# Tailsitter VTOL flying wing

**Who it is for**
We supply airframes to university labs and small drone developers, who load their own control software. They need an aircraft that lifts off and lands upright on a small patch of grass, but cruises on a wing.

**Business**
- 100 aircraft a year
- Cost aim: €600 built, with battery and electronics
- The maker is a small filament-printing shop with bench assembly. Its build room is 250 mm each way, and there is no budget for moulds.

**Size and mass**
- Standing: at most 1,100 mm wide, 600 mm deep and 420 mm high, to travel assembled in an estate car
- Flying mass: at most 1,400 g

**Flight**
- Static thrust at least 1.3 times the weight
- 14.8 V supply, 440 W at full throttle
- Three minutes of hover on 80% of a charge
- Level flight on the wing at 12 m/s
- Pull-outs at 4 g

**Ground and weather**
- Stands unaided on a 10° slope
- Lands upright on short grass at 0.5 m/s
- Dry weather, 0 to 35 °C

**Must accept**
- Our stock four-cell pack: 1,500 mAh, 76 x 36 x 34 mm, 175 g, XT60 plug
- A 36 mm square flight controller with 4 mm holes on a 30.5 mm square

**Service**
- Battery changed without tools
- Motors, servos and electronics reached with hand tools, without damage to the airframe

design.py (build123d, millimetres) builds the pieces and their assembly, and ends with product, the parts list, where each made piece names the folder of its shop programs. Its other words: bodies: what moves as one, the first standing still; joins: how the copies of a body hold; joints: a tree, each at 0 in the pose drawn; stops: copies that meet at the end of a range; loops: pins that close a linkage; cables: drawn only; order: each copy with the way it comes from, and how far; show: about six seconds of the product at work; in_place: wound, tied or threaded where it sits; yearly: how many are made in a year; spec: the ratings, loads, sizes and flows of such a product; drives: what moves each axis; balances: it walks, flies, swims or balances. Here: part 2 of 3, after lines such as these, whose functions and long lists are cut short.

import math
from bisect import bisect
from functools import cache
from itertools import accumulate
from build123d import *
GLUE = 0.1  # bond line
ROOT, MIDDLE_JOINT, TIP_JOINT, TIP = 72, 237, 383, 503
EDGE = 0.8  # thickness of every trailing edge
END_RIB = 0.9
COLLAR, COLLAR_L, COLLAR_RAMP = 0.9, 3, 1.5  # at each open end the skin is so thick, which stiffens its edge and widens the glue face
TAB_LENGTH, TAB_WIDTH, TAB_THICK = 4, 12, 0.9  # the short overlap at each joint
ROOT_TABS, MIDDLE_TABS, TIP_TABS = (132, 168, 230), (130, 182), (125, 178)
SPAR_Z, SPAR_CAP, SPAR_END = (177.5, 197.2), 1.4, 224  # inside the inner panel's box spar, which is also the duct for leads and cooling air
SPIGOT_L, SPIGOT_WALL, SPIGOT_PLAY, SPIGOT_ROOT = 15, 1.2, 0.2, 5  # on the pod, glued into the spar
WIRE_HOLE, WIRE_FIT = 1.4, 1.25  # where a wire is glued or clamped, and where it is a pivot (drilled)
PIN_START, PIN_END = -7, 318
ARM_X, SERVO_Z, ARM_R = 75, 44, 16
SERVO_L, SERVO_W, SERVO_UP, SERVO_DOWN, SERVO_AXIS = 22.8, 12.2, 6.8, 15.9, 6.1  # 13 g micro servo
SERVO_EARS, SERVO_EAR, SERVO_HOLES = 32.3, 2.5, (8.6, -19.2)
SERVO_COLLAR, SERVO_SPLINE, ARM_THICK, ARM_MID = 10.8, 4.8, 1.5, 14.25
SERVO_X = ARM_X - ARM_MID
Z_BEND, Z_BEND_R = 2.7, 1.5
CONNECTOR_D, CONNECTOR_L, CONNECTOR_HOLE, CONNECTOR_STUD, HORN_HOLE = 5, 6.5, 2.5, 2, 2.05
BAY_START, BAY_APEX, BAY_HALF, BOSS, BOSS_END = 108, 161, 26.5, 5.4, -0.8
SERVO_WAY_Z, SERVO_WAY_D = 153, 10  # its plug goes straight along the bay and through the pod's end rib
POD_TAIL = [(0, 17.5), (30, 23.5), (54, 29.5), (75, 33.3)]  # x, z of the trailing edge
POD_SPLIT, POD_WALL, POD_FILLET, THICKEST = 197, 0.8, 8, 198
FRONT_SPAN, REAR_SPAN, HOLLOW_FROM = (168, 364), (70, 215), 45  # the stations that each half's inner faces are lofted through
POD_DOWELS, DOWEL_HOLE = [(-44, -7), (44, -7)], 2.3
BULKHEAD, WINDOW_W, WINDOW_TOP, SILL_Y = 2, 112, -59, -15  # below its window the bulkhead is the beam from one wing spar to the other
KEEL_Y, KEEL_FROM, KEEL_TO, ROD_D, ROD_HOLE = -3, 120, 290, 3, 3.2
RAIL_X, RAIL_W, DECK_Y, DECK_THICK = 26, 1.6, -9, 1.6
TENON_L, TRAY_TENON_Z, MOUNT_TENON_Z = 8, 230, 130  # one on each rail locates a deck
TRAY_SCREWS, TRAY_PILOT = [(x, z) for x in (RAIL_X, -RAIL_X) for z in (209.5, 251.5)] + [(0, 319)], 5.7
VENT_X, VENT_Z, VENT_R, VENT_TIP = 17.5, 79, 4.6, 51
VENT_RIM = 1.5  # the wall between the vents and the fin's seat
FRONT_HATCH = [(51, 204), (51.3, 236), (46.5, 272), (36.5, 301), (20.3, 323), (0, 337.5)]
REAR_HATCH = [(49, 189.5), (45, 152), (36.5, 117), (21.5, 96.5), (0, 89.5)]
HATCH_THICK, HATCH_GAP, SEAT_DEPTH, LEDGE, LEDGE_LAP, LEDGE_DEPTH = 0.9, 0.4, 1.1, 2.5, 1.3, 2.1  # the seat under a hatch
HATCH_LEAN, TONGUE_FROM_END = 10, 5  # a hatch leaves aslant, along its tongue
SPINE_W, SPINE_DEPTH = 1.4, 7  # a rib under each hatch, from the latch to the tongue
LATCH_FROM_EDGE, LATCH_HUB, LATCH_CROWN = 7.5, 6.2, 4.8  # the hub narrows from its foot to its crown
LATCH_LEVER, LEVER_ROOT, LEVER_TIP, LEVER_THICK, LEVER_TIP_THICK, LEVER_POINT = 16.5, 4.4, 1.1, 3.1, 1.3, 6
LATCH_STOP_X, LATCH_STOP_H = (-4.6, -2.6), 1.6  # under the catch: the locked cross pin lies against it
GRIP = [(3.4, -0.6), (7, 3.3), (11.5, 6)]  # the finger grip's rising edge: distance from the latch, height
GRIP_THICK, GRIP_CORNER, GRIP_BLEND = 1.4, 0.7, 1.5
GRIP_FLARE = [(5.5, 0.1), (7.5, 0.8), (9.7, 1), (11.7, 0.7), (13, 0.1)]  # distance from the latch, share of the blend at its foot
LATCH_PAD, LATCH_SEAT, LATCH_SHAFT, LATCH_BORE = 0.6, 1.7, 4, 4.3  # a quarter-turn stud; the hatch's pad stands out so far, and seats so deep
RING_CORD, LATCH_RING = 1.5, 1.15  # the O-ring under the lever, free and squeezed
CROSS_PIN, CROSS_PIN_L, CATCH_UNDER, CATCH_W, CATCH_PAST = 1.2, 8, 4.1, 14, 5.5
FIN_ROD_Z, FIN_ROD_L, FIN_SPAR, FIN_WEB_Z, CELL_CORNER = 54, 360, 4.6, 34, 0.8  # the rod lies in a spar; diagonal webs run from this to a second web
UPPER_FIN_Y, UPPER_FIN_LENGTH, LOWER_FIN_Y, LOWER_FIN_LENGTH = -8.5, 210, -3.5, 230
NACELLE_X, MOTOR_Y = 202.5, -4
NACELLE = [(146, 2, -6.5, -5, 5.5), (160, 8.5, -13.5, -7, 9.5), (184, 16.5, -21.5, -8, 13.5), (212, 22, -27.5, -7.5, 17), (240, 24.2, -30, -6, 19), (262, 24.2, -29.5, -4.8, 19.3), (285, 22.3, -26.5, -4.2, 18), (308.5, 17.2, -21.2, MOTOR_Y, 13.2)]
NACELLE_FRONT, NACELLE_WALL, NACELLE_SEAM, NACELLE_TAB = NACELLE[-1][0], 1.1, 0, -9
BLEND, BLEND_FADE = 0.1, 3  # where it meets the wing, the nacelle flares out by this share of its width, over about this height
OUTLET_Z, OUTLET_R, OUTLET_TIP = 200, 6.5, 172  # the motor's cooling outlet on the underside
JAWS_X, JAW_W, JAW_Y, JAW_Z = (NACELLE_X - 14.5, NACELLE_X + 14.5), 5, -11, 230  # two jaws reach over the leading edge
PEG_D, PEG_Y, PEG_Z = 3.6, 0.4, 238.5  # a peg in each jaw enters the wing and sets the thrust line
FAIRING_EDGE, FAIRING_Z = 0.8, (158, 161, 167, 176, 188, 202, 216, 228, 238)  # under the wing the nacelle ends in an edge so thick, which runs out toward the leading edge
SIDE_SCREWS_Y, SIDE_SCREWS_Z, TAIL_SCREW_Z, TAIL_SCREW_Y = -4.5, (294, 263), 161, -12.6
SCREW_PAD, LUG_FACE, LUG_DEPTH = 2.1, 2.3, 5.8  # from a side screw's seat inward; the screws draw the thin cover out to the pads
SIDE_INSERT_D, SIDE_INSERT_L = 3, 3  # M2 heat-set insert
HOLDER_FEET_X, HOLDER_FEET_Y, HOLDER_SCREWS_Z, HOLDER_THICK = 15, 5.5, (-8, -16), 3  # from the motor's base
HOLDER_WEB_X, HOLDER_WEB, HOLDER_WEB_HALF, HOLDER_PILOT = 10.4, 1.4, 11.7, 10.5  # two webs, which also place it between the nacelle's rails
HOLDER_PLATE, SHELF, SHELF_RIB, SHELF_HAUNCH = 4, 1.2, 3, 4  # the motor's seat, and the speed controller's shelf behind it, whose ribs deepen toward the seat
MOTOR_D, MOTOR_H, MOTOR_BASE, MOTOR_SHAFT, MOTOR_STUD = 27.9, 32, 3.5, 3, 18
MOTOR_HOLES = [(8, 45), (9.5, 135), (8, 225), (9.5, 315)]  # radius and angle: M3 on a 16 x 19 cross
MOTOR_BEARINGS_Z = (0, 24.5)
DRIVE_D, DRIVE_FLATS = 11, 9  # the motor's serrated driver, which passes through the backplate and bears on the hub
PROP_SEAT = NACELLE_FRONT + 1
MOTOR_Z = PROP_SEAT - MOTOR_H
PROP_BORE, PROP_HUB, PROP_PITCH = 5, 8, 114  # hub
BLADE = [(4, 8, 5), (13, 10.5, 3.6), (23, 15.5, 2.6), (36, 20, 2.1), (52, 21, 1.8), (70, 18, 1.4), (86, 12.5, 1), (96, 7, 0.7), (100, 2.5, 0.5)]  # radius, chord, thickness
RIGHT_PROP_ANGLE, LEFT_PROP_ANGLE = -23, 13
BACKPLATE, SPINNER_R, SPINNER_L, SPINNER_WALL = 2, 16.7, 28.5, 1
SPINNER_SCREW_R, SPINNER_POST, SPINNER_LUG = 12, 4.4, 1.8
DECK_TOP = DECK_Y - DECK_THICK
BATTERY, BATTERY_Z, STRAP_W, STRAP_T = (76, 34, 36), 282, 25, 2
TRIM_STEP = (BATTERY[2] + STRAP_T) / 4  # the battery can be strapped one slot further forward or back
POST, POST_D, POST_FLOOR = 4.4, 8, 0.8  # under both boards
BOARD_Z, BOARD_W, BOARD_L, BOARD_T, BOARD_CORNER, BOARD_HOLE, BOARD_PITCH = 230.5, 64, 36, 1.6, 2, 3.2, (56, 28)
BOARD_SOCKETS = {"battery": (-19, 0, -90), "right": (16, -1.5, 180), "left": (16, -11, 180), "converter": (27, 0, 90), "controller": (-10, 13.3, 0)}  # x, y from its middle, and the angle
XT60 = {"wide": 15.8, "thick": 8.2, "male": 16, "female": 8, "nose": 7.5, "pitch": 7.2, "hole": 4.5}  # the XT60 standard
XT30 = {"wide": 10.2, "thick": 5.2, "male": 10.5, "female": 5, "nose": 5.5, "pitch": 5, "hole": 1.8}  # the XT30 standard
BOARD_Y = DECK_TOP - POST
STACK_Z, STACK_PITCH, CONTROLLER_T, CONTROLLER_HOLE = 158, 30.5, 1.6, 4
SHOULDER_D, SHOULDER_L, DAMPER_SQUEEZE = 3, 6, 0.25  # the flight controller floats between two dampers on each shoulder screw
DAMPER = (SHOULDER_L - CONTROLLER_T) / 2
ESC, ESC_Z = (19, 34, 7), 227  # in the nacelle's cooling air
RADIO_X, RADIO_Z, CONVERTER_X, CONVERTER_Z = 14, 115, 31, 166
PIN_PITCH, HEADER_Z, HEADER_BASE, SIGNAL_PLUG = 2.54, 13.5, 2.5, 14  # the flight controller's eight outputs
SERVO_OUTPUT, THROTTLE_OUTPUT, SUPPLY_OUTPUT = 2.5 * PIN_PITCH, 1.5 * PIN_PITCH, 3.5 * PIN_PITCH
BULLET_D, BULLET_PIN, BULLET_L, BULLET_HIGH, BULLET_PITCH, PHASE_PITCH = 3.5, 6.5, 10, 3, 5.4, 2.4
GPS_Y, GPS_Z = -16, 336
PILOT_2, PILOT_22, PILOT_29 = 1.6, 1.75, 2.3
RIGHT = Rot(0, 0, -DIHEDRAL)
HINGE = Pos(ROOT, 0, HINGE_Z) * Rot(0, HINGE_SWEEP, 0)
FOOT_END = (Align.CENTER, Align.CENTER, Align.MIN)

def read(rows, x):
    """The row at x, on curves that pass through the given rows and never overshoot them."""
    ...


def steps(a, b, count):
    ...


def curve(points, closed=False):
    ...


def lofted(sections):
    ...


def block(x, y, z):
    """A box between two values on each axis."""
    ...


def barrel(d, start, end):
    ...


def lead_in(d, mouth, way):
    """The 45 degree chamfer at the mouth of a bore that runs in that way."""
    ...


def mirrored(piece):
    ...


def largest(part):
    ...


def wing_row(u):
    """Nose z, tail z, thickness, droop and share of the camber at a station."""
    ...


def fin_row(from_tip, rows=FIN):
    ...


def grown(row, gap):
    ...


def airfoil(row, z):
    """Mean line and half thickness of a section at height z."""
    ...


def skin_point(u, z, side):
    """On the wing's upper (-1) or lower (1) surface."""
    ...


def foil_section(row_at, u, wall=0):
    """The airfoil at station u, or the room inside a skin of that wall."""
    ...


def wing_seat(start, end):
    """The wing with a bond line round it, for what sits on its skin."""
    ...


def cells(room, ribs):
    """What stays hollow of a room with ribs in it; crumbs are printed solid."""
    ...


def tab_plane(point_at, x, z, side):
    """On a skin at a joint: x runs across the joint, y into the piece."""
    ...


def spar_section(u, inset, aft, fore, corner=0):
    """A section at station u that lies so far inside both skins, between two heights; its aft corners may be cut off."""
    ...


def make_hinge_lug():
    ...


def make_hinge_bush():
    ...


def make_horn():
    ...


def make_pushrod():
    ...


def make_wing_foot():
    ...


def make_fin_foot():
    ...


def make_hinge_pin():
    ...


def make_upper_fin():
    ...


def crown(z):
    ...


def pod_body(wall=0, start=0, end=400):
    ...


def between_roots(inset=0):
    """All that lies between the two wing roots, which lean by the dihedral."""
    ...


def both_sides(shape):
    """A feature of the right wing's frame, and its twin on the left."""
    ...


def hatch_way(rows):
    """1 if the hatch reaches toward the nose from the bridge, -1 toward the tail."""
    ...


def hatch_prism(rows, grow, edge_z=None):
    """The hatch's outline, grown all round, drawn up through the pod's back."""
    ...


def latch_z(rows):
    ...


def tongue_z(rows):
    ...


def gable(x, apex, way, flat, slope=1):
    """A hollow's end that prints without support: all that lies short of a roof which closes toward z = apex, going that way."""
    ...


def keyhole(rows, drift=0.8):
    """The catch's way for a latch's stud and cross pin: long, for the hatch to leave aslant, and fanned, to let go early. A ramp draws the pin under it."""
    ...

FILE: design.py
def pod_half(rows, outer, room, span, tenon_z, solid):
    """The shell on one side of the split, with its bulkhead, keel, rails and hatch seat."""
    way = hatch_way(rows)
    ledge = hatch_prism(rows, LEDGE_LAP, POD_SPLIT - way).cut(pod_body(LEDGE_DEPTH, *span))
    recess = hatch_prism(rows, 0).cut(pod_body(SEAT_DEPTH, *span))
    pivot, catch_y = latch_z(rows), crown(latch_z(rows)) + CATCH_UNDER
    catch = block((-CATCH_W / 2, CATCH_W / 2), (-80, catch_y), (POD_SPLIT - way, pivot + way * CATCH_PAST))
    catch += block(LATCH_STOP_X, (catch_y - 1, catch_y + LATCH_STOP_H), (POD_SPLIT - way, pivot - way * CROSS_PIN / 2))
    pad_seat = block((-CATCH_W / 2 - 1, CATCH_W / 2 + 1), (-80, crown(pivot) + LATCH_SEAT), (pivot - way * (CROSS_PIN_L / 2 + 1.4), pivot + way * (CATCH_PAST + 1)))
    opening = (hatch_prism(rows, -LEDGE) & gable(0, tongue_z(rows), way, 1.4, 1.3)).cut(catch)
    keel_end = KEEL_TO if way > 0 else KEEL_FROM
    with BuildPart() as ribs:
        with BuildSketch(Plane.XY.offset(POD_SPLIT - way)):
            with Locations((0, KEEL_Y + 5)):
                SlotCenterToCenter(10, ROD_HOLE + 1.6, rotation=90)
        extrude(amount=keel_end + 2.5 * way - POD_SPLIT)
        with BuildSketch(Plane.XY.offset(POD_SPLIT - way)):
            with Locations((RAIL_X, DECK_Y), (-RAIL_X, DECK_Y)):
                Rectangle(RAIL_W, 16, align=(Align.CENTER, Align.MIN))
        extrude(amount=way * 88)
        with BuildSketch(Plane.YZ.offset(RAIL_X), Plane.YZ.offset(-RAIL_X)), Locations((DECK_Y, tenon_z)):
            Polygon((0, TENON_L / 2), (-DECK_THICK, TENON_L / 2 - DECK_THICK), (-DECK_THICK, DECK_THICK - TENON_L / 2), (0, -TENON_L / 2), align=None)
        extrude(amount=RAIL_W / 2, both=True)
        with BuildSketch(Plane.XY.offset(POD_SPLIT - way)), Locations(POD_DOWELS):
            Circle(2.8)
        extrude(amount=way * 7.5)
        with BuildSketch(Plane.XY.offset(POD_SPLIT - way)):
            Rectangle(170, 170)
            with Locations((0, (WINDOW_TOP + SILL_Y) / 2)):
                RectangleRounded(WINDOW_W, SILL_Y - WINDOW_TOP, 17, mode=Mode.SUBTRACT)
        extrude(amount=way * (1 + BULKHEAD))
    with BuildPart() as half:
        add(outer & between_roots() & block((-90, 90), (-90, 30), (POD_SPLIT, POD_SPLIT + way * 190)))
        add(cells(room & between_roots(END_RIB), [ribs.part, ledge, catch, block((-90, 90), (-90, 30), (POD_SPLIT - way / 2, POD_SPLIT - way * 60)), *solid]), mode=Mode.SUBTRACT)
        add(recess, mode=Mode.SUBTRACT)
        add(opening, mode=Mode.SUBTRACT)
        add(pad_seat, mode=Mode.SUBTRACT)
        add(keyhole(rows), mode=Mode.SUBTRACT)
        add(barrel(ROD_HOLE, (0, KEEL_Y, POD_SPLIT - way), (0, KEEL_Y, keel_end + 0.4 * way)), mode=Mode.SUBTRACT)
        add([barrel(DOWEL_HOLE, (x, y, POD_SPLIT - way), (x, y, POD_SPLIT + 5.2 * way)) for x, y in POD_DOWELS], mode=Mode.SUBTRACT)
        add([lead_in(d, (x, y, POD_SPLIT), (0, 0, way)) for d, x, y in ((ROD_HOLE, 0, KEEL_Y), *[(DOWEL_HOLE, *p) for p in POD_DOWELS])], mode=Mode.SUBTRACT)
        add([tab for z in ROOT_TABS if way * (z - POD_SPLIT) > 0 for side in (-1, 1) for tab in both_sides(root_tab(z, side))])
    return half.part


def root_tab(z, side):
    """A tab on the pod that enters the inner panel; its slanted ends print without support."""
    across = tab_plane(skin_point, ROOT, z, side)
    with BuildPart() as tab:
        with BuildSketch(Plane(across.origin, x_dir=across.x_dir, z_dir=across.y_dir).offset(COLLAR + 2 * GLUE)):
            Polygon((-0.5, -8), (TAB_LENGTH, -3.5), (TAB_LENGTH, 3.5), (-0.5, 8), align=None)
        extrude(amount=TAB_THICK + 0.3)
    return tab.solid()


def make_pod_front():
    with BuildPart() as pedestal:  # carries the satellite module
        with BuildSketch(Plane.YZ.offset(-8), Plane.YZ.offset(6.4)):
            Polygon((4, GPS_Z - 36), (4, GPS_Z + 12), (GPS_Y, GPS_Z + 12), (GPS_Y, GPS_Z - 12), align=None)
        extrude(amount=1.6)
    with BuildPart() as bosses:  # for the tray's screws, each with a ramp that prints without support
        with BuildSketch(Plane.XZ.offset(-DECK_Y)), Locations(TRAY_SCREWS[:-1]):
            Polygon((0, -5.2), (BOSS / 2, -2), (BOSS / 2, BOSS / 2), (-BOSS / 2, BOSS / 2), (-BOSS / 2, -2), align=None)
        extrude(amount=-16)
        with BuildSketch(Plane.YZ), Locations((DECK_Y, TRAY_SCREWS[-1][1])):
            Polygon((0, -BOSS / 2), (14, -BOSS / 2 - 14), (14, BOSS / 2), (0, BOSS / 2), align=None)
        extrude(amount=BOSS / 2, both=True)
    with BuildPart() as pod:
        add(pod_half(FRONT_HATCH, pod_body(0, FRONT_SPAN[0]), pod_body(POD_WALL, *FRONT_SPAN), FRONT_SPAN, TRAY_TENON_Z, [pedestal.part, *bosses.solids()]))
        add([barrel(PILOT_22, (x, DECK_Y - 1, z), (x, DECK_Y + TRAY_PILOT, z)) for x, z in TRAY_SCREWS], mode=Mode.SUBTRACT)
    return pod.part


def spigot():
    """The stub that enters a wing's spar, and the passage through it: a funnel that takes the leads' plugs."""
    inset, aft, tip = SPAR_CAP + SPIGOT_PLAY, SPAR_Z[0] + SPIGOT_PLAY, ROOT + SPIGOT_L
    with BuildPart() as stub:
        loft([spar_section(u, inset + taper, aft + taper, POD_SPLIT) for u, taper in ((ROOT - 1, 0), (tip - 1.5, 0), (tip, 0.3))], ruled=True)
    with BuildPart() as passage:
        loft([spar_section(u, inset + wall, aft + wall, POD_SPLIT - web, 2.5) for u, wall, web in ((ROOT - SPIGOT_ROOT - 1, SPIGOT_WALL, BULKHEAD + 0.2), (tip - 6, SPIGOT_WALL, BULKHEAD + 0.2), (tip + 0.2, 0.8, 0.6))], ruled=True)
    return stub.part, passage.part


def make_pod_rear():
    with BuildPart() as fin_block:
        with BuildSketch(Plane.YZ):
            Polygon((-60, 10), (10, 10), (10, 110), (-60, 40), align=None)
        extrude(amount=5.2, both=True)
    with BuildPart() as pin_boss:
        with BuildSketch(Plane.XZ):
            Polygon((2, -2), (2, 5.5 - PIN_START), (PIN_START - 1.5, 2), (PIN_START - 1.5, -2), align=None)
        extrude(amount=2, both=True)
    root_block = block((ROOT - SPIGOT_ROOT, ROOT + 1), (-18, 15), (SPAR_Z[0] - 0.5, POD_SPLIT + 1))  # roots the spigot in both skins and the bulkhead
    vent_rim = block((-VENT_X, VENT_X), (-60, -20), (REAR_SPAN[0] + 1, REAR_HATCH[-1][1] + 1)).cut(pod_body(VENT_RIM, *REAR_SPAN))
    stub, passage = spigot()
    fin_seat = Rot(0, 0, 90) * foil_section(lambda u: grown(fin_row(UPPER_FIN_LENGTH), 1.5 * GLUE), 0)
    with BuildPart() as pod:
        add(pod_half(REAR_HATCH, pod_body(0, 0, REAR_SPAN[1]), pod_body(POD_WALL, HOLLOW_FROM, REAR_SPAN[1]), REAR_SPAN, MOUNT_TENON_Z, [fin_block.part, vent_rim, *both_sides(HINGE * pin_boss.part), *both_sides(root_block)]))
        add(both_sides(stub))
        add([*both_sides(passage), *both_sides(barrel(SERVO_WAY_D, (ROOT - 3, 0, SERVO_WAY_Z), (ROOT + 1, 0, SERVO_WAY_Z)))], mode=Mode.SUBTRACT)
        with BuildSketch(Plane.XZ):
            with BuildLine():
                for hand in (1, -1):
                    Spline(*[(hand * x, z) for x, z in POD_TAIL])
                Polyline(POD_TAIL[-1], (POD_TAIL[-1][0], 0), (-POD_TAIL[-1][0], 0), (-POD_TAIL[-1][0], POD_TAIL[-1][1]))
            make_face()
        extrude(amount=30, both=True, mode=Mode.SUBTRACT)
        extrude(Pos(0, LOWER_FIN_Y, 0) * Rot(0, 0, 90) * foil_section(fin_row, UPPER_FIN_LENGTH).moved(Pos(-UPPER_FIN_LENGTH, 0, 0)), amount=LOWER_FIN_Y - UPPER_FIN_Y, dir=(0, -1, 0))
        extrude(Pos(0, UPPER_FIN_Y, 0) * fin_seat, amount=40, dir=(0, -1, 0), mode=Mode.SUBTRACT)
        extrude(Pos(0, LOWER_FIN_Y, 0) * fin_seat, amount=10, dir=(0, 1, 0), mode=Mode.SUBTRACT)
        add(barrel(ROD_HOLE, (0, -20, FIN_ROD_Z), (0, 10, FIN_ROD_Z)), mode=Mode.SUBTRACT)
        add(lead_in(ROD_HOLE, (0, UPPER_FIN_Y, FIN_ROD_Z), (0, 1, 0)), mode=Mode.SUBTRACT)
        with BuildSketch(Plane.XZ.offset(11)):  # outlets for the air that the nacelles' inlets send in through the wing spars
            for x in (VENT_X, -VENT_X):
                with Locations((x, 0)):
                    add(teardrop(VENT_R, VENT_Z, VENT_TIP))
        extrude(amount=35, mode=Mode.SUBTRACT)
        add(both_sides(HINGE * barrel(WIRE_HOLE, (PIN_START - 0.3, 0, 0), (2, 0, 0))), mode=Mode.SUBTRACT)
        add(both_sides(HINGE * lead_in(WIRE_HOLE, (0, 0, 0), (-1, 0, 0))), mode=Mode.SUBTRACT)
    return pod.part


def teardrop(r, z, tip):
    with BuildSketch() as drop:
        with BuildLine():
            ThreePointArc((r, z), (0, z + r), (-r, z))
            for x in (r, -r):
                TangentArc((x, z), (x / 5, tip), tangent=(0, -1))
            Line((r / 5, tip), (-r / 5, tip))
        make_face()
    return drop.sketch


# Hatches and latches
def hatch(rows, span):
    way, pivot, end = hatch_way(rows), latch_z(rows), tongue_z(rows)
    top, lean = crown(pivot), math.tan(math.radians(HATCH_LEAN))
    slant = math.hypot(1, crown(end + 0.5) - crown(end - 0.5))
    catch_y, catch_z = crown(end) + LEDGE_DEPTH * slant, end - way * 0.4
    with BuildPart() as lid:
        add(hatch_prism(rows, -HATCH_GAP) & pod_body(0, *span))
        add(pod_body(HATCH_THICK, *span), mode=Mode.SUBTRACT)
        add(barrel(LATCH_SHAFT + 2 * RING_CORD, (0, top - LATCH_PAD, pivot), (0, top + LATCH_SEAT, pivot)))
        add(barrel(CROSS_PIN_L + 1.6, (0, top + HATCH_THICK / 2, pivot), (0, top + LATCH_SEAT, pivot)))
        with BuildSketch(Plane.YZ) as grip:  # finger grip, a small fin
            edge = [(top - high, pivot + way * z) for z, high in GRIP]
            with BuildLine():
                ThreePointArc(*edge)
                Polyline(edge[-1], (crown(edge[-1][1]) + 0.5, edge[-1][1]), edge[0])
            make_face()
            fillet(grip.vertices().sort_by(Axis.X)[0], GRIP_CORNER)
        extrude(amount=GRIP_THICK / 2, both=True)
        for z, flare in GRIP_FLARE:  # its blend
            with BuildSketch(Plane.XY.offset(pivot + way * z)):
                foot, neck, rise = GRIP_THICK / 2 + GRIP_BLEND * flare, GRIP_THICK / 2 - 0.2, 0.3 + GRIP_BLEND * flare
                with BuildLine(Location((0, crown(pivot + way * z) + 0.3))):
                    for x in (1, -1):
                        RadiusArc((x * foot, 0), (x * neck, -rise), -x * 1.6 * rise)
                    Line((foot, 0), (-foot, 0))
                    Line((neck, -rise), (-neck, -rise))
                make_face()
        loft()
        with BuildSketch(Plane.YZ):  # spine
            start, stop = pivot + way * (CATCH_PAST + 2), end - way * 3
            with BuildLine():
                back = Spline(*[(crown(z) + HATCH_THICK / 2, z) for z in steps(start, stop, 8)])
                edge = Spline(*[(crown(z) + SPINE_DEPTH, z) for z in steps(start + way * (SPINE_DEPTH + 1), stop, 8)])
                for t in (0, 1):
                    Line(back @ t, edge @ t)
            make_face()
        extrude(amount=SPINE_W / 2, both=True)
        with BuildSketch(Plane.YZ):  # tongue
            root_z = catch_z - way * 1.7 * lean
            Polygon(*[(crown(root_z) + 0.5, root_z), (catch_y + 7, catch_z + way * 7 * lean), (catch_y + 7, catch_z + way * (7 * lean - 2)), (crown(end - way * 16) + 0.5, end - way * 16)][::way], align=None)
        extrude(amount=0.9, both=True)
        add(barrel(LATCH_BORE, (0, top - 2, pivot), (0, top + 3, pivot)), mode=Mode.SUBTRACT)  # a plain bore, so the cross pin keeps the latch captive
    return lid.part


def make_front_hatch():
    return hatch(FRONT_HATCH, FRONT_SPAN)


def make_rear_hatch():
    return hatch(REAR_HATCH, REAR_SPAN)


def make_latch():
    """z = 0 is the hatch's outer face, and z runs into the pod."""
    under, pin_z, reach = -LATCH_PAD - LATCH_RING, CATCH_UNDER + CROSS_PIN / 2, LATCH_LEVER - LEVER_TIP / 2
    face = under - LEVER_THICK
    with BuildPart() as latch:
        with BuildSketch(Plane.XY.offset(face)):  # the lever, a slim wedge
            Polygon((0, -LEVER_ROOT / 2), (reach, -LEVER_TIP / 2), (reach, LEVER_TIP / 2), (0, LEVER_ROOT / 2), align=None)
            with Locations((reach, 0)):
                Circle(LEVER_TIP / 2)
        extrude(amount=LEVER_THICK)
        with BuildSketch(Plane.XZ):  # its underside rises toward the point
            Polygon((LATCH_LEVER - LEVER_POINT, under), (LATCH_LEVER + 0.5, face + LEVER_TIP_THICK), (LATCH_LEVER + 0.5, under), align=None)
        extrude(amount=LEVER_ROOT, both=True, mode=Mode.SUBTRACT)
        with Locations((0, 0, face)):
            Cone(LATCH_CROWN / 2, LATCH_HUB / 2, LEVER_THICK, align=FOOT_END)
        add(barrel(LATCH_SHAFT, (0, 0, under), (0, 0, pin_z + 2)))
        chamfer(latch.edges().sort_by(Axis.Z)[-1], 0.4)
        add(barrel(CROSS_PIN + 0.1, (-4, 0, pin_z), (4, 0, pin_z)), mode=Mode.SUBTRACT)
    return latch.part


# Nacelles
@cache
def wing_outline(u):
    nose, tail = wing_row(u)[:2]
    return [tuple(skin_point(u, nose - (nose - tail) * t * t, math.copysign(1, t)))[1:] for t in steps(-0.8, 0.8, 640)]


def flare(hand, y, z):
    """By how much the blend widens a nacelle's flank: by BLEND at the wing's skin, and not at all far from it."""
    u = NACELLE_X + hand * NACELLE[4][1]
    mean, half = airfoil(wing_row(u), z)
    away = min(math.dist((y, z), p) for p in wing_outline(u)) * (-1 if abs(y - mean) < half else 1)
    return 1 + BLEND * (1 - math.tanh(away / BLEND_FADE))


def nacelle_section(z, wall=0):
    (wide, top, mid, low), ahead = read(NACELLE, z), read(NACELLE, z + 0.1)
    wide, top, low = (v + hand * wall * math.hypot(1, (w - v) / 0.1) for v, w, hand in ((wide, ahead[0], -1), (top, ahead[1], 1), (low, ahead[3], -1)))
    points = []
    for t in steps(0.35, 0.35 + 2 * math.pi, 20 if wall else 60)[:-1]:
        y = mid + (low - mid if math.cos(t) > 0 else mid - top) * math.cos(t)
        points.append((NACELLE_X + wide * (1 if wall else flare(math.copysign(1, math.sin(t)), y, z)) * math.sin(t), y, z))
    return Face(Wire([curve(points, closed=True)]))


@cache
def nacelle(wall=0):
    return lofted([nacelle_section(z, wall) for z in (steps(168, NACELLE_FRONT + 1, 28) if wall else steps(NACELLE[0][0], NACELLE_FRONT, 40))])


@cache
def nacelle_room():
    return nacelle(NACELLE_WALL) & gable(NACELLE_X, 169, -1, 4)


def below_seam(gap):
    """The body's side of the seam, with the two tabs a side that stand up into the cover. With a gap, the cover's front corners are eased."""
    seam, tab = NACELLE_SEAM - gap, NACELLE_TAB - gap
    notches = [p for z in SIDE_SCREWS_Z for p in ((seam, z + 11 + gap), (tab, z + 3.5 + gap), (tab, z - 4.5 - gap), (seam, z - 8 - gap))]
    with BuildPart() as side:
        with BuildSketch(Plane.YZ.offset(NACELLE_X)):
            Polygon((40, 130), (40, 320), (seam - 25 * gap, 320), (seam, NACELLE_FRONT - 1.2), *notches, (seam, 130), align=None)
        extrude(amount=35, both=True)
    return side.part


def side_screws():
    """The seat of each side screw, with z pointing out of the nacelle and y along the wing's thickness."""
    seats = []
    for z in SIDE_SCREWS_Z:
        wide, slope = read(NACELLE, z)[0], read(NACELLE, z + 0.5)[0] - read(NACELLE, z - 0.5)[0]
        seats += [Plane((NACELLE_X + hand * (wide + 0.6), SIDE_SCREWS_Y, z), x_dir=(-slope, 0, -hand), z_dir=(hand, 0, -slope)).location for hand in (1, -1)]
    return seats


def chin(wall=0):
    """The cooling inlet under the spinner."""
    rows = ((NACELLE_FRONT + wall, 10, 7, 11.8), (298, 10, 7, 12.2), (288, 8.5, 6, 12.4), (278, 6, 4, 12.5))
    with BuildPart() as scoop:
        for z, wide, high, y in rows[: 3 if wall else 4]:
            with BuildSketch(Plane.XY.offset(z)):
                with Locations((NACELLE_X, y)):
                    Ellipse(wide - wall, high - wall)
        loft()
    return scoop.part


def fairing_edge(hand, z):
    """The station at which a nacelle's underside stands FAIRING_EDGE off its seat on the wing."""
    wide, _, mid, low = read(NACELLE, z)
    y = skin_point(NACELLE_X, z, 1).Y + GLUE + FAIRING_EDGE
    return NACELLE_X + hand * wide * flare(hand, y, z) * math.sqrt(1 - ((y - mid) / (low - mid)) ** 2)


@cache
def make_right_nacelle_body():
    rail_y = MOTOR_Y + HOLDER_FEET_Y
    with BuildPart() as rails:  # holder seats and glue saddles
        with BuildSketch(Plane.XZ.offset(-rail_y)), Locations((NACELLE_X, 0)):
            for hand in (1, -1):
                Polygon(*[(hand * x, z) for x, z in ((HOLDER_FEET_X - 3, 236), (30, 236), (30, MOTOR_Z + 14), (HOLDER_FEET_X - 3, MOTOR_Z - 4))][::hand], align=None)
        extrude(amount=-26)
    with BuildPart() as body:
        add(nacelle())
        add(chin())
        add(nacelle_room().cut(rails.part), mode=Mode.SUBTRACT)
        add(chin(NACELLE_WALL), mode=Mode.SUBTRACT)
        add(below_seam(0), mode=Mode.INTERSECT)
        with BuildSketch(*[Plane.YZ.offset(u) for u in JAWS_X]):  # their fronts are ramped, to print without support
            front = MOTOR_Z + HOLDER_SCREWS_Z[-1] - 4.5
            Polygon((rail_y + 1, JAW_Z), (rail_y + 1, front), (rail_y, front), (JAW_Y, front + JAW_Y - rail_y), (JAW_Y, JAW_Z), align=None)
        extrude(amount=JAW_W / 2, both=True)
        add(wing_seat(170, 235), mode=Mode.SUBTRACT)
        with BuildSketch(Plane.XZ):  # takes the feather edge off the underside
            tail, *along, run_out = FAIRING_Z
            inner, outer = ([(fairing_edge(hand, z), z) for z in along] + [(fairing_edge(hand, run_out) + 2 * hand, run_out)] for hand in (-1, 1))
            with BuildLine():
                Spline(*inner[::-1], (NACELLE_X, tail), *outer)
                Polyline(outer[-1], (outer[-1][0], NACELLE[0][0]), (inner[-1][0], NACELLE[0][0]), inner[-1])
            make_face()
        extrude(amount=20, dir=(0, 1, 0), mode=Mode.SUBTRACT)
        for u in JAWS_X:
            add(barrel(PEG_D, (u, PEG_Y, PEG_Z + 1.5), (u, PEG_Y, 250)))
            add(Solid.make_cone(PEG_D / 2 - 0.8, PEG_D / 2, 1.5, Plane((u, PEG_Y, PEG_Z))))
        with BuildSketch(Plane.XZ), Locations((NACELLE_X, 0)):  # cooling outlet
            add(teardrop(OUTLET_R, OUTLET_Z, OUTLET_TIP))
        extrude(amount=-25, mode=Mode.SUBTRACT)
        with Locations(side_screws()):
            add(barrel(5, (0, 0, 0), (0, 0, -SCREW_PAD)))
            Cylinder(1.25, 8, mode=Mode.SUBTRACT)
        add([barrel(PILOT_29, (NACELLE_X + x, rail_y - 1, MOTOR_Z + z), (NACELLE_X + x, rail_y + HOLDER_PILOT, MOTOR_Z + z)) for x in (HOLDER_FEET_X, -HOLDER_FEET_X) for z in HOLDER_SCREWS_Z], mode=Mode.SUBTRACT)
    return largest(body.part)


@cache
def make_right_nacelle_cover():
    with BuildPart() as lug:  # reaches down behind a tab; its front is ramped, to print without support
        add(block((-3, 3), (-11.5, 3), (1, -LUG_DEPTH)))
        for x, low, depth in ((-3, 3, LUG_DEPTH), (-9, -3, LUG_DEPTH - 6)):
            with BuildSketch(Plane.YZ.offset(x)):
                Polygon((-11.5, -depth), (low, -depth), (low, 1), (-11.5, 1), align=None)
        loft()
    inner = lug.part & block((-10, 4), (-12, 4), (-LUG_FACE, -9))
    lugs, behind_tabs = ([shape for seat in side_screws()[::2] for shape in (seat * part, (seat * part).mirror(Plane.YZ.offset(NACELLE_X)))] for part in (lug.part, inner))
    with BuildPart() as cover:
        add(nacelle())
        add(nacelle_room().cut(*lugs), mode=Mode.SUBTRACT)
        add(below_seam(0.25).cut(*behind_tabs), mode=Mode.SUBTRACT)
        add(wing_seat(170, 235), mode=Mode.SUBTRACT)
        add([seat * barrel(SIDE_INSERT_D, (0, 0, 0), (0, 0, -7)) for seat in side_screws()], mode=Mode.SUBTRACT)
        add(barrel(4.8, (NACELLE_X, -20, TAIL_SCREW_Z), (NACELLE_X, TAIL_SCREW_Y, TAIL_SCREW_Z)), mode=Mode.SUBTRACT)
        add(barrel(2.7, (NACELLE_X, -20, TAIL_SCREW_Z), (NACELLE_X, 0, TAIL_SCREW_Z)), mode=Mode.SUBTRACT)
    return largest(cover.part)


def make_left_nacelle_body():
    return mirrored(make_right_nacelle_body())


def make_left_nacelle_cover():
    return mirrored(make_right_nacelle_cover())


def motor_holes():
    return [(r * math.cos(math.radians(a)), r * math.sin(math.radians(a))) for r, a in MOTOR_HOLES]


def make_motor_holder():
    """z = 0 is the motor's seat; the feet lie toward +y, and the speed controller's shelf toward -y."""
    foot_y, back, shelf_end = HOLDER_FEET_Y - HOLDER_THICK, HOLDER_SCREWS_Z[-1] - 4, ESC_Z - ESC[1] / 2 - MOTOR_Z
    rib_out, rib_in = -HOLDER_WEB_HALF - SHELF_RIB, SHELF_RIB - HOLDER_WEB_HALF
    with BuildPart() as holder:
        with BuildSketch():
            Circle(MOTOR_D / 2 - 0.5)
            Rectangle(2 * (HOLDER_WEB_X + HOLDER_WEB), 2 * HOLDER_WEB_HALF)
            Polygon((-13.2, -4), (13.2, -4), (HOLDER_FEET_X + 3.4, foot_y), (HOLDER_FEET_X + 3.4, HOLDER_FEET_Y), (-HOLDER_FEET_X - 3.4, HOLDER_FEET_Y), (-HOLDER_FEET_X - 3.4, foot_y), align=None)
            Circle(4, mode=Mode.SUBTRACT)
            with Locations((0, 13.5)):  # lets the inlet's air into the motor's base
                Circle(3.5, mode=Mode.SUBTRACT)
            with Locations(motor_holes()):
                Circle(1.7, mode=Mode.SUBTRACT)
        extrude(amount=-HOLDER_PLATE)
        add(block((-HOLDER_WEB_X, HOLDER_WEB_X), (-HOLDER_WEB_HALF, SHELF - HOLDER_WEB_HALF), (shelf_end, -1)))
        for hand in (1, -1):
            add(block((hand * HOLDER_WEB_X, hand * (HOLDER_FEET_X + 3.4)), (foot_y, HOLDER_FEET_Y), (back, 0)))
            with BuildSketch(Plane.YZ.offset(hand * HOLDER_WEB_X)):
                Polygon((-HOLDER_WEB_HALF, -1), (rib_out, back), (rib_out, shelf_end), (rib_in, shelf_end), (rib_in + SHELF_HAUNCH, back - 8), (foot_y, back), (HOLDER_FEET_Y, back),
                        (HOLDER_WEB_HALF, HOLDER_SCREWS_Z[0]), (HOLDER_WEB_HALF, -1), align=None)
            extrude(amount=hand * HOLDER_WEB)
            add([barrel(3.2, (hand * HOLDER_FEET_X, foot_y, z), (hand * HOLDER_FEET_X, HOLDER_FEET_Y, z)) for z in HOLDER_SCREWS_Z], mode=Mode.SUBTRACT)
    return holder.part


# Spinners: the blades lie along x, the screws along y
def driver_outline(play=0):
    with BuildSketch() as outline:
        Circle(DRIVE_D / 2 + play)
        Rectangle(2 * DRIVE_D, DRIVE_FLATS + 2 * play, mode=Mode.INTERSECT)
    return outline.sketch


def make_backplate():
    """Keyed on the motor's driver, and shut in between its shoulder and the hub: the nut's clamp passes it by."""
    with BuildPart() as plate:
        Cylinder(SPINNER_R + 0.2, BACKPLATE, align=FOOT_END)
        with Locations((0, SPINNER_SCREW_R), (0, -SPINNER_SCREW_R)):
            Cylinder(2.3, BACKPLATE + SPINNER_POST - 1.1, align=FOOT_END)
            with Locations((0, 0, BACKPLATE + SPINNER_POST - 1.1)):
                Cone(2.3, 1.3, 1, align=FOOT_END)
            Cylinder(PILOT_2 / 2, 20, mode=Mode.SUBTRACT)
        extrude(driver_outline(0.1), amount=BACKPLATE, mode=Mode.SUBTRACT)
    return plate.part


def ogive(radius, length):
    with BuildPart() as cone:
        with BuildSketch(Plane.XZ):
            with BuildLine():
                ThreePointArc((radius, 0), (0.66 * radius, length / 2), (0.4, length))
                Polyline((0.4, length), (0, length), (0, 0), (radius, 0))
            make_face()
        revolve(axis=Axis.Z)
    return Rot(0, 0, 45) * cone.part

def make_spinner():
    screws = [(0, SPINNER_SCREW_R), (0, -SPINNER_SCREW_R)]
    wells = [block((-3.4, 3.4), (y * 0.72, y * 2), (-1, SPINNER_L)) for _, y in screws]
    with BuildPart() as spinner:
        add(ogive(SPINNER_R, SPINNER_L))
        add(ogive(SPINNER_R - SPINNER_WALL, SPINNER_L - 2 * SPINNER_WALL).cut(*wells), mode=Mode.SUBTRACT)
        with Locations(screws):
            Cylinder(2.5, SPINNER_POST - 1.3, align=FOOT_END, mode=Mode.SUBTRACT)
            with Locations((0, 0, SPINNER_POST - 1.3)):  # conical seats centre it on the backplate's posts
                Cone(2.5, 1.2, 1.3, align=FOOT_END, mode=Mode.SUBTRACT)
            Cylinder(1.25, 20, mode=Mode.SUBTRACT)
        with BuildSketch(Plane.XY.offset(SPINNER_POST + SPINNER_LUG)):  # open recesses for the screw heads
            with Locations([(0, y + math.copysign(3, y)) for _, y in screws]):
                SlotCenterToCenter(6, 4.8, rotation=90)
        extrude(amount=SPINNER_L, mode=Mode.SUBTRACT)
        with BuildSketch(Plane.YZ):  # openings for the blades
            Polygon((-6, 0), (6, 0), (6, 8.5), (2.5, 11), (-2.5, 11), (-6, 8.5), align=None)
        extrude(amount=20, both=True, mode=Mode.SUBTRACT)
    return spinner.part


# Decks inside the pod: z = 0 lies on the rails, y is the aircraft's z
def pattern(wide, long):
    return [(x * wide / 2, y * long / 2) for x in (1, -1) for y in (1, -1)]


def stack_holes():
    return pattern(STACK_PITCH, STACK_PITCH)


def board_holes():
    return pattern(*BOARD_PITCH)


def tenon_slots(z):
    with BuildSketch() as slots, Locations((RAIL_X, z), (-RAIL_X, z)):
        Rectangle(RAIL_W + 0.3, TENON_L + 0.2)
    return slots.sketch


def make_battery_tray():
    """It is screwed in, and comes out through the hatch to have its strap threaded or moved."""
    fence_x, front, nose = BATTERY[0] / 2 + 0.4, BATTERY_Z + 3 * TRIM_STEP + 4.5, TRAY_SCREWS[-1][1] + 3.5
    half = [(33, 207), (33, BATTERY_Z - 26), (fence_x + 1.6, BATTERY_Z - 19), (fence_x + 1.6, BATTERY_Z - 1), (19, front), (4.5, front), (4.5, nose)]
    with BuildPart() as tray:
        with BuildSketch() as outline:
            Polygon(*half, *[(-x, z) for x, z in half[::-1]], align=None)
            fillet(outline.vertices(), 2)
            with Locations((0, BATTERY_Z)), GridLocations(0, TRIM_STEP, 1, 7):
                RectangleRounded(STRAP_W + 2, STRAP_T + 1, 1, mode=Mode.SUBTRACT)
            with Locations((0, BOARD_Z - 9)):  # open toward the latch's catch
                RectangleRounded(40, 46, 4, mode=Mode.SUBTRACT)
            with Locations(TRAY_SCREWS):
                Circle(1.25, mode=Mode.SUBTRACT)
            add(tenon_slots(TRAY_TENON_Z), mode=Mode.SUBTRACT)
        extrude(amount=DECK_THICK)
        with Locations([(hand * (fence_x + 0.8), BATTERY_Z - 10) for hand in (1, -1)]):
            Box(1.6, 16, DECK_THICK + 6, align=FOOT_END)
        with Locations([(x, BOARD_Z + y) for x, y in board_holes()]):
            Cylinder(POST_D / 2, DECK_THICK + POST, align=FOOT_END)
            with Locations((0, 0, POST_FLOOR)):
                Cylinder(2, 10, align=FOOT_END, mode=Mode.SUBTRACT)  # M3 heat-set insert
    return tray.part


def make_controller_mount():
    with BuildPart() as mount:
        with BuildSketch() as outline:
            Polygon((-27, 107), (27, 107), (29.5, 120), (29.5, 142), (CONVERTER_X + 9.5, CONVERTER_Z - 12), (CONVERTER_X + 9.5, 179), (-29.5, 179), (-29.5, 120), align=None)
            fillet(outline.vertices(), 3)
            with Locations((0, STACK_Z - 7)):
                RectangleRounded(21, 46, 4, mode=Mode.SUBTRACT)
            add(tenon_slots(MOUNT_TENON_Z), mode=Mode.SUBTRACT)
        extrude(amount=DECK_THICK)
        with Locations([(x, STACK_Z + y) for x, y in stack_holes()]):
            Cylinder(POST_D / 2 - 0.5, DECK_THICK + POST, align=FOOT_END)
            with Locations((0, 0, POST_FLOOR)):
                Cylinder(1.5, 10, align=FOOT_END, mode=Mode.SUBTRACT)  # M2 heat-set insert
    return mount.part


def socket_place(name):
    x, y, angle = BOARD_SOCKETS[name]
    return Pos(x, y) * Rot(0, 0, angle)


def make_power_board():
    with BuildPart() as board:
        with BuildSketch():
            RectangleRounded(BOARD_W, BOARD_L, BOARD_CORNER)
            with Locations(board_holes()):
                Circle(BOARD_HOLE / 2, mode=Mode.SUBTRACT)
            for name, size in (("battery", XT60), ("right", XT30), ("left", XT30)):
                with Locations(socket_place(name)), GridLocations(size["pitch"], 0, 2, 1):
                    Circle(size["hole"] / 2, mode=Mode.SUBTRACT)
        extrude(amount=BOARD_T)
    return board.part


# Bought units, and what is inside them
def make_motor_base():
    with BuildPart() as base:
        with BuildSketch():
            Circle(12.8)
            with Locations((12.8, 0), (0, 12.8), (-12.8, 0)):
                Circle(4.3, mode=Mode.SUBTRACT)
            with Locations(motor_holes()):
                Circle(1.5, mode=Mode.SUBTRACT)
        extrude(amount=MOTOR_BASE)
        Cylinder(4.5, MOTOR_BEARINGS_Z[1] + 3, align=FOOT_END)  # bearing tube
        Cylinder(2.7, 70, mode=Mode.SUBTRACT)
        with Locations([(0, 0, z) for z in MOTOR_BEARINGS_Z]):
            Cylinder(3.5, 3, align=FOOT_END, mode=Mode.SUBTRACT)
    return base.part


def make_motor_stator():
    with BuildPart() as stator:
        with BuildSketch(Plane.XY.offset(8)):  # laminations 22 x 16 with twelve teeth
            Circle(11)
            Circle(10.1, mode=Mode.SUBTRACT)
            with PolarLocations(10.5, 12, 15):
                Rectangle(2, 1.2, mode=Mode.SUBTRACT)
            with PolarLocations(7.8, 12):
                Rectangle(5, 1.6)
            Circle(5.8)
            Circle(4.5, mode=Mode.SUBTRACT)
        extrude(amount=16)
        with PolarLocations(8.1, 12), Locations((0, 0, 16)):  # coils
            Box(3.6, 3, 20)
    return stator.part


def make_motor_bell():
    with BuildPart() as bell:
        with BuildSketch(Plane.XY.offset(MOTOR_BASE + 1)):
            Circle(MOTOR_D / 2)
            Circle(12.9, mode=Mode.SUBTRACT)
        extrude(amount=MOTOR_H - MOTOR_BASE - 3)
        with PolarLocations(12.15, 14), Locations((0, 0, 16)):  # fourteen magnets
            Box(1.7, 4.2, 16)
        with BuildSketch(Plane.XY.offset(MOTOR_H - 3.5)):
            Circle(MOTOR_D / 2)
            with PolarLocations(9.3, 6):
                Circle(2.6, mode=Mode.SUBTRACT)
        extrude(amount=2)
        add(barrel(DRIVE_D + 2, (0, 0, MOTOR_H - 2), (0, 0, MOTOR_H)))
        extrude(Plane.XY.offset(MOTOR_H) * driver_outline(), amount=BACKPLATE)
        with PolarLocations(4.5, 12, 15), Locations((0, 0, MOTOR_H + BACKPLATE)):  # serrations
            Box(3, 0.3, 0.4, mode=Mode.SUBTRACT)
        add(barrel(4.2, (0, 0, MOTOR_BEARINGS_Z[1] + 3.05), (0, 0, MOTOR_H)))
        add(barrel(MOTOR_SHAFT - 0.04, (0, 0, -1.6), (0, 0, MOTOR_H)))
        add(barrel(4.4, (0, 0, -0.65), (0, 0, -0.05)))  # retaining clip
        add(barrel(PROP_BORE, (0, 0, MOTOR_H), (0, 0, MOTOR_H + MOTOR_STUD)))
    return bell.part


def make_motor_bearing():
    """Shielded, size 683."""
    with BuildPart() as bearing:
        Cylinder(3.5, 3, align=FOOT_END)
        Cylinder(MOTOR_SHAFT / 2, 8, mode=Mode.SUBTRACT)
        for z in (0, 2.8):
            with BuildSketch(Plane.XY.offset(z)):
                Circle(3)
                Circle(2.15, mode=Mode.SUBTRACT)
            extrude(amount=0.2, mode=Mode.SUBTRACT)
    return bearing.part


def blade_section(r, chord, thick):
    pitch = min(math.atan(PROP_PITCH / (2 * math.pi * r)), math.radians(25 + 0.7 * r))
    row = (0.45 * chord, -0.55 * chord, thick, 0, 0)
    points = []
    for t in steps(-1, 1, 12):
        along = row[0] - chord * t * t
        across = math.copysign(airfoil(row, along)[1] - (EDGE / 2 - 0.15) * t * t, t) + 0.14 * chord * t * t * (1 - t * t)
        points.append((r, along * math.cos(pitch) - across * math.sin(pitch), PROP_HUB / 2 + 0.6 + along * math.sin(pitch) + across * math.cos(pitch)))
    return Face(Wire([curve(points), Edge.make_line(points[-1], points[0])]))


@cache
def make_right_propeller():
    blade = lofted([blade_section(*row) for row in BLADE])
    with BuildPart() as propeller:
        Cylinder(6.5, PROP_HUB, align=FOOT_END)
        with PolarLocations(0, 2):
            add(blade)
        Cylinder(PROP_BORE / 2 + 0.03, 30, mode=Mode.SUBTRACT)
    return propeller.part


def make_left_propeller():
    return mirrored(make_right_propeller())


def make_servo_case():
    """z = 0 is the underside of the ears, and the output turns about z."""
    mid = SERVO_AXIS - SERVO_L / 2
    with BuildPart() as case:
        with BuildSketch(Plane.XY.offset(-SERVO_DOWN)), Locations((mid, 0)):
            RectangleRounded(SERVO_L, SERVO_W, 0.6)
        extrude(amount=SERVO_DOWN + SERVO_UP)
        with BuildSketch():
            with Locations((mid, 0)):
                RectangleRounded(SERVO_EARS, SERVO_W, 1)
            with Locations([(x, 0) for x in SERVO_HOLES]):
                Circle(1.05, mode=Mode.SUBTRACT)
        extrude(amount=SERVO_EAR)
        with BuildSketch(Plane.XY.offset(SERVO_UP)):  # gear covers
            Circle(5.8)
            with Locations((-6.6, 0)):
                Circle(2.8)
        extrude(amount=SERVO_COLLAR - SERVO_UP)
        add(barrel(SERVO_SPLINE + 0.1, (0, 0, SERVO_COLLAR - 2), (0, 0, SERVO_COLLAR)), mode=Mode.SUBTRACT)
    return case.part


def make_servo_output():
    with BuildPart() as output:
        add(barrel(SERVO_SPLINE, (0, 0, SERVO_COLLAR - 2), (0, 0, SERVO_COLLAR + 3)))
        with PolarLocations(SERVO_SPLINE / 2, 21), Locations((0, 0, SERVO_COLLAR + 1.8)):  # spline
            Box(0.5, 0.3, 2.6, mode=Mode.SUBTRACT)
    return output.part


def make_servo_arm():
    top = ARM_MID + ARM_THICK / 2
    with BuildPart() as arm:
        add(barrel(7.2, (0, 0, SERVO_COLLAR + 0.5), (0, 0, top)))
        with BuildSketch(Plane.XY.offset(top)):
            Polygon((0, -2.7), (ARM_R, -1.9), (ARM_R, 1.9), (0, 2.7), align=None)
            with Locations((ARM_R, 0)):
                Circle(1.9)
            with Locations([(ARM_R - 2.5 * k, 0) for k in range(4)]):
                Circle(WIRE_FIT / 2, mode=Mode.SUBTRACT)
        extrude(amount=-ARM_THICK)
        add(barrel(3.6, (0, 0, top), (0, 0, top + 1)))  # its screw
        add(barrel(SERVO_SPLINE, (0, 0, 0), (0, 0, SERVO_COLLAR + 3)), mode=Mode.SUBTRACT)
    return arm.part


def make_pushrod_connector():
    with BuildPart() as connector:
        Cylinder(CONNECTOR_D / 2, CONNECTOR_L, align=FOOT_END)
        add(barrel(CONNECTOR_STUD, (0, 0, 0), (0, 0, -5.2)))
        add(barrel(WIRE_HOLE, (-4, 0, CONNECTOR_HOLE + 0.1), (4, 0, CONNECTOR_HOLE + 0.1)), mode=Mode.SUBTRACT)
        add(barrel(3, (0, 0, CONNECTOR_HOLE), (0, 0, CONNECTOR_L)), mode=Mode.SUBTRACT)
    return connector.part


def carbon_rod(length):
    with BuildPart() as rod:
        Cylinder(ROD_D / 2, length, align=FOOT_END)
        chamfer(rod.edges().filter_by(GeomType.CIRCLE), 0.4)
    return rod.part


def make_keel_rod():
    return carbon_rod(KEEL_TO - KEEL_FROM)


def make_fin_rod():
    return carbon_rod(FIN_ROD_L)


def module(wide, long, thick, parts, corner=1):
    """A small board or wrapped unit, with its larger parts as (x, y, width, length, height)."""
    with BuildPart() as unit:
        with BuildSketch():
            RectangleRounded(wide, long, corner)
        extrude(amount=thick)
        for x, y, *size in parts:
            with Locations((x, y, thick)):
                Box(*size, align=FOOT_END)
    return unit.part


def make_battery():
    with BuildPart() as pack:
        Box(BATTERY[0], BATTERY[2], BATTERY[1], align=FOOT_END)
        fillet(pack.edges(), 2.5)
    return pack.part


def make_battery_strap():
    with BuildPart() as strap:
        with BuildSketch(Plane.YZ), Locations((0, (BATTERY[1] - DECK_THICK) / 2)):
            RectangleRounded(BATTERY[2] + 2 * STRAP_T, BATTERY[1] + DECK_THICK + 2 * STRAP_T, STRAP_T + 0.5)
            RectangleRounded(BATTERY[2], BATTERY[1] + DECK_THICK, 0.5, mode=Mode.SUBTRACT)
        extrude(amount=STRAP_W / 2, both=True)
    return strap.part


def xt_outline(size, inset=0):
    w, h = size["wide"] / 2 - inset, size["thick"] / 2 - inset
    key = 0.3 * size["thick"]
    with BuildSketch() as outline:
        Polygon((w, h), (key - w, h), (-w, h - key), (-w, key - h), (key - w, -h), (w, -h), align=None)
    return outline.sketch


def xt_half(size, half, on_board):
    """The "male" or "female" half of an XT connector, standing on its back; the female's nose enters the male's shroud."""
    with BuildPart() as housing:
        extrude(xt_outline(size), amount=size[half])
        if half == "male":
            extrude(Plane.XY.offset(size[half]) * xt_outline(size, 0.9), amount=-size["nose"], mode=Mode.SUBTRACT)
        else:
            extrude(Plane.XY.offset(size[half]) * xt_outline(size, 0.88), amount=size["nose"])
        if on_board:
            add([barrel(size["hole"] - 0.15, (x, 0, 0), (x, 0, -BOARD_T - 1.2)) for x in (size["pitch"] / 2, -size["pitch"] / 2)])
    return housing.part


def make_power_socket():
    return xt_half(XT60, "male", True)


def make_battery_plug():
    return xt_half(XT60, "female", False)


def make_supply_socket():
    return xt_half(XT30, "female", True)


def make_supply_plug():
    return xt_half(XT30, "male", False)


def make_speed_controller():
    with BuildPart() as controller:
        add(module(ESC[0], ESC[1], ESC[2] - 1.5, [(0, 4, 16, 20, 1.5), (0, -12, 14, 7, 1.5)], 1.5))
        with BuildSketch(Plane.XZ.offset(-ESC[1] / 2)), Locations((0, BULLET_HIGH)), GridLocations(BULLET_PITCH, 0, 3, 1):  # the motor's three sockets
            Circle(BULLET_D / 2)
        extrude(amount=BULLET_PIN + 0.5, mode=Mode.SUBTRACT)
    return controller.part


def make_flight_controller():
    with BuildPart() as controller:
        add(module(36, 36, CONTROLLER_T, [(0, 1, 10, 10, 1.4), (10, 3, 3, 3, 1), (-14.5, 0, 7, 9, 3.2), (0, HEADER_Z, 8 * PIN_PITCH, 3 * PIN_PITCH, HEADER_BASE), (-5.5, -14.5, 9.5, 4.3, 4.3), (5.5, -14.5, 9.5, 4.3, 4.3), (5, -8.5, 8.5, 4.3, 4.3), (14.5, -4, 4.3, 10.8, 4.3)], 2.5))
        with Locations(stack_holes()):
            Cylinder(CONTROLLER_HOLE / 2, 10, mode=Mode.SUBTRACT)
        with Locations((0, HEADER_Z, CONTROLLER_T + HEADER_BASE)), GridLocations(PIN_PITCH, PIN_PITCH, 8, 3):
            Box(0.64, 0.64, 6, align=FOOT_END)
    return controller.part


def make_damper():
    """Drawn free. z = 0 lies on the board, and its neck lines half of the board's hole."""
    with BuildPart() as damper:
        Cylinder(3.1, DAMPER + DAMPER_SQUEEZE, align=FOOT_END)
        add(barrel(CONTROLLER_HOLE, (0, 0, 0), (0, 0, -CONTROLLER_T / 2)))
        Cylinder(SHOULDER_D / 2, 10, mode=Mode.SUBTRACT)
    return damper.part


def make_stack_screw():
    """z = 0 is the shoulder's end, which is tightened on its insert."""
    with BuildPart() as screw:
        Cylinder(SHOULDER_D / 2 - 0.01, SHOULDER_L, align=FOOT_END)
        add(barrel(2, (0, 0, 0), (0, 0, -4)))
        chamfer(screw.edges().sort_by(Axis.Z)[0], 0.25)
        add(barrel(5, (0, 0, SHOULDER_L), (0, 0, SHOULDER_L + 2)))
        with BuildSketch(Plane.XY.offset(SHOULDER_L + 2)):
            RegularPolygon(1, 6, major_radius=False)
        extrude(amount=-1.3, mode=Mode.SUBTRACT)
    return screw.part


def make_signal_plug():
    with BuildPart() as plug:
        Box(PIN_PITCH - 0.04, 3 * PIN_PITCH, SIGNAL_PLUG, align=FOOT_END)
        chamfer(plug.edges().filter_by(Axis.Z).group_by(Axis.X)[0], 0.5)  # its key
        with GridLocations(0, PIN_PITCH, 1, 3):
            Box(0.62, 0.62, 8, align=FOOT_END, mode=Mode.SUBTRACT)
    return plug.part


def make_motor_plug():
    with BuildPart() as plug:
        add(barrel(BULLET_D + 0.02, (0, 0, -BULLET_PIN), (0, 0, 0)))
        chamfer(plug.edges().sort_by(Axis.Z)[0], 0.6)
        Cylinder(2.3, BULLET_L, align=FOOT_END)
    return plug.part


def make_receiver():
    return module(24, 13, 3, [(6, 0, 8, 9, 2), (-5, 0, 7, 7, 1)])


def make_telemetry_radio():
    return module(24, 13, 3, [(-6, 0, 8, 9, 2), (5, 0, 11, 10, 2)])


def make_converter():
    return module(17, 22, 1.6, [(2, 4, 7, 7, 3.5), (-3, -3, 4, 5, 1.5), (4, -5, 3, 4, 2)])


def make_satellite_module():
    return module(22, 22, 4, [(0, 0, 18, 18, 4)])


def sleeve(outside, bore, length):
    with BuildPart() as ring:
        Cylinder(outside / 2, length, align=FOOT_END)
        Cylinder(bore / 2, 3 * length, mode=Mode.SUBTRACT)
    return ring.part


def pan_screw(d, length, head_d, head_h, point=0):
    with BuildPart() as screw:
        Cylinder(head_d / 2, head_h, align=FOOT_END)
        fillet(screw.edges().sort_by(Axis.Z)[-1], 0.45 * head_h)
        add(barrel(d, (0, 0, 0), (0, 0, point - length)))
        if point:
            add(Solid.make_cone(0.1 * d, d / 2, point, Plane((0, 0, -length))))
        with Locations((0, 0, head_h)):
            for turn in (0, 90):
                Box(0.55 * head_d, 0.22 * d, head_h, rotation=(0, 0, turn), mode=Mode.SUBTRACT)
    return screw.part


def tapping_screw(d, length):
    return pan_screw(d, length, 1.9 * d, 0.83 * d, 0.8 * d)


def make_motor_screw():
    """M3 x 8; z = 0 is the underside of its captive washer."""
    with BuildPart() as screw:
        with Locations((0, 0, 0.5)):
            add(pan_screw(3, 8, 5.6, 2.4))
        Cylinder(3.5, 0.5, align=FOOT_END)
    return screw.part


def make_set_screw():
    with BuildPart() as screw:
        add(barrel(3, (0, 0, -3), (0, 0, 0)))
        chamfer(screw.edges().sort_by(Axis.Z)[0], 0.35)
        with BuildSketch():
            RegularPolygon(0.75, 6, major_radius=False)
        extrude(amount=-1.2, mode=Mode.SUBTRACT)
    return screw.part


def threaded_insert(d, outside, length):
    with BuildPart() as insert:
        add(barrel(outside, (0, 0, -length), (0, 0, 0)))
        Cylinder(d / 2, 3 * length, mode=Mode.SUBTRACT)
    return insert.part


def lock_nut(d, flats, hexagon, high):
    with BuildPart() as nut:
        with BuildSketch():
            RegularPolygon(flats / 2, 6, major_radius=False)
        extrude(amount=hexagon)
        Cylinder(0.47 * flats, high, align=FOOT_END)
        Cylinder(d / 2, 3 * high, mode=Mode.SUBTRACT)
    return nut.part


def make_friction_ring():
    with BuildPart() as ring:
        Torus((LATCH_SHAFT + RING_CORD) / 2, RING_CORD / 2)
    return ring.part


def parallel_pin(d, length):
    with BuildPart() as pin:
        Cylinder(d / 2, length, align=FOOT_END)
        chamfer(pin.edges().filter_by(GeomType.CIRCLE), d / 10)
    return pin.part


# Places
def at(origin, z_dir, x_dir=None):
    return Plane(origin, x_dir=x_dir, z_dir=z_dir).location


def on_wing(hand, place=Location(), turned=False):
    """A place in the right wing's frame, on the right (1) or left (-1) wing. turned: for a piece that is the same on both sides of its own XZ plane."""
    plane = Plane(RIGHT * place)
    across = lambda v: Vector(hand * v.X, v.Y, v.Z)
    return at(across(plane.origin), across(plane.z_dir), across(plane.x_dir) * (1 if turned else hand))


def on_both(*places, turned=False):
    return [on_wing(hand, place, turned) for hand in (1, -1) for place in places]


def on_deck(x, z, y=DECK_TOP):
    return at((x, y, z), (0, -1, 0), (1, 0, 0))


def on_board(name, size=None):
    """The place of a socket on the power board, or with its size, of the plug in it."""
    socket = on_deck(0, BOARD_Z, BOARD_Y - BOARD_T) * socket_place(name)
    return socket * Pos(0, 0, size["male"] + size["female"]) * Rot(180, 0, 0) if size else socket


def latch_place(rows, depth=0):
    return at((0, crown(latch_z(rows)) + depth, latch_z(rows)), (0, 1, 0), (-1, 0, 0))


def rotor(hand):
    motor = on_wing(hand, MOTOR).position
    return Pos(motor.X, motor.Y, PROP_SEAT) * Rot(0, 0, RIGHT_PROP_ANGLE if hand > 0 else LEFT_PROP_ANGLE)


MOTOR = Pos(NACELLE_X, MOTOR_Y, MOTOR_Z)
ON_SHELF = at((NACELLE_X, MOTOR_Y - HOLDER_WEB_HALF, ESC_Z), (0, -1, 0), (1, 0, 0))
SERVO = HINGE * at((SERVO_X, 0, SERVO_Z), (1, 0, 0), (0, 0, 1))
ARM = HINGE * at((SERVO_X, 0, SERVO_Z), (1, 0, 0), (0, 1, 0))
ROD = HINGE * at((ARM_X + Z_BEND, ARM_R, 0), (1, 0, 0), (0, 0, 1))
CONNECTOR = ROD * Pos(0, 0, -CONNECTOR_HOLE)
UPPER_FIN, LOWER_FIN = Pos(0, UPPER_FIN_Y, 0) * Rot(0, 0, -90), Pos(0, LOWER_FIN_Y, 0) * Rot(0, 0, 90)
HATCHES, HANDS = (FRONT_HATCH, REAR_HATCH), (1, -1)
OUTPUTS = (-SERVO_OUTPUT, -THROTTLE_OUTPUT, THROTTLE_OUTPUT, SERVO_OUTPUT, SUPPLY_OUTPUT)
STACK = [(x, STACK_Z + y) for x, y in stack_holes()]
BOARD_POSTS = [(x, BOARD_Z + y) for x, y in board_holes()]

if __name__ == "__main__":
    lug, bush, horn, pin, pushrod, connector = make_hinge_lug(), make_hinge_bush(), make_horn(), make_hinge_pin(), make_pushrod(), make_pushrod_connector()
    wing_foot, fin_foot, latch, cross_pin, friction_ring = make_wing_foot(), make_fin_foot(), make_latch(), parallel_pin(CROSS_PIN, CROSS_PIN_L), make_friction_ring()
    holder, motor_base, stator, bell, bearing = make_motor_holder(), make_motor_base(), make_motor_stator(), make_motor_bell(), make_motor_bearing()
    backplate, spinner, dowel, speed_controller = make_backplate(), make_spinner(), parallel_pin(2, 10), make_speed_controller()
    servo_case, servo_output, servo_arm = make_servo_case(), make_servo_output(), make_servo_arm()
    signal_plug, motor_plug, supply_socket, supply_plug = make_signal_plug(), make_motor_plug(), make_supply_socket(), make_supply_plug()
    small_screw, tray_screw, cover_screw, holder_screw = tapping_screw(2, 8), tapping_screw(2.2, 6.5), tapping_screw(2.2, 9.5), tapping_screw(2.9, 13)
    side_screw, board_screw, motor_screw, stack_screw, set_screw = pan_screw(2, 5, 4, 1.6), pan_screw(3, 6, 5.6, 2.4), make_motor_screw(), make_stack_screw(), make_set_screw()
    prop_nut, connector_nut, washer = lock_nut(5, 8, 4.7, 6.2), lock_nut(2, 4, 1.6, 2.2), sleeve(10, 5.3, 1)
    insert, stack_insert, side_insert, damper = threaded_insert(3, 4, 4), threaded_insert(2, 3, 4), threaded_insert(2, SIDE_INSERT_D, SIDE_INSERT_L), make_damper()
    assembly = Compound(children=[
        Location() * make_pod_rear(),  # Pod rear-1
        Location() * make_pod_front(),  # Pod front-1
        Pos(0, KEEL_Y, KEEL_FROM) * make_keel_rod(),  # Keel rod-1
        *[Pos(x, y, POD_SPLIT - 5) * dowel for x, y in POD_DOWELS],  # Pod dowel
        Location() * make_front_hatch(),  # Front hatch-1
        Location() * make_rear_hatch(),  # Rear hatch-1
        *[latch_place(rows) * latch for rows in HATCHES],  # Latch
        *[latch_place(rows, -LATCH_PAD - LATCH_RING / 2) * friction_ring for rows in HATCHES],  # Friction ring
        *[latch_place(rows, CATCH_UNDER + CROSS_PIN / 2) * at((-CROSS_PIN_L / 2, 0, 0), (1, 0, 0)) * cross_pin for rows in HATCHES],  # Cross pin
        UPPER_FIN * make_upper_fin(),  # Upper fin-1
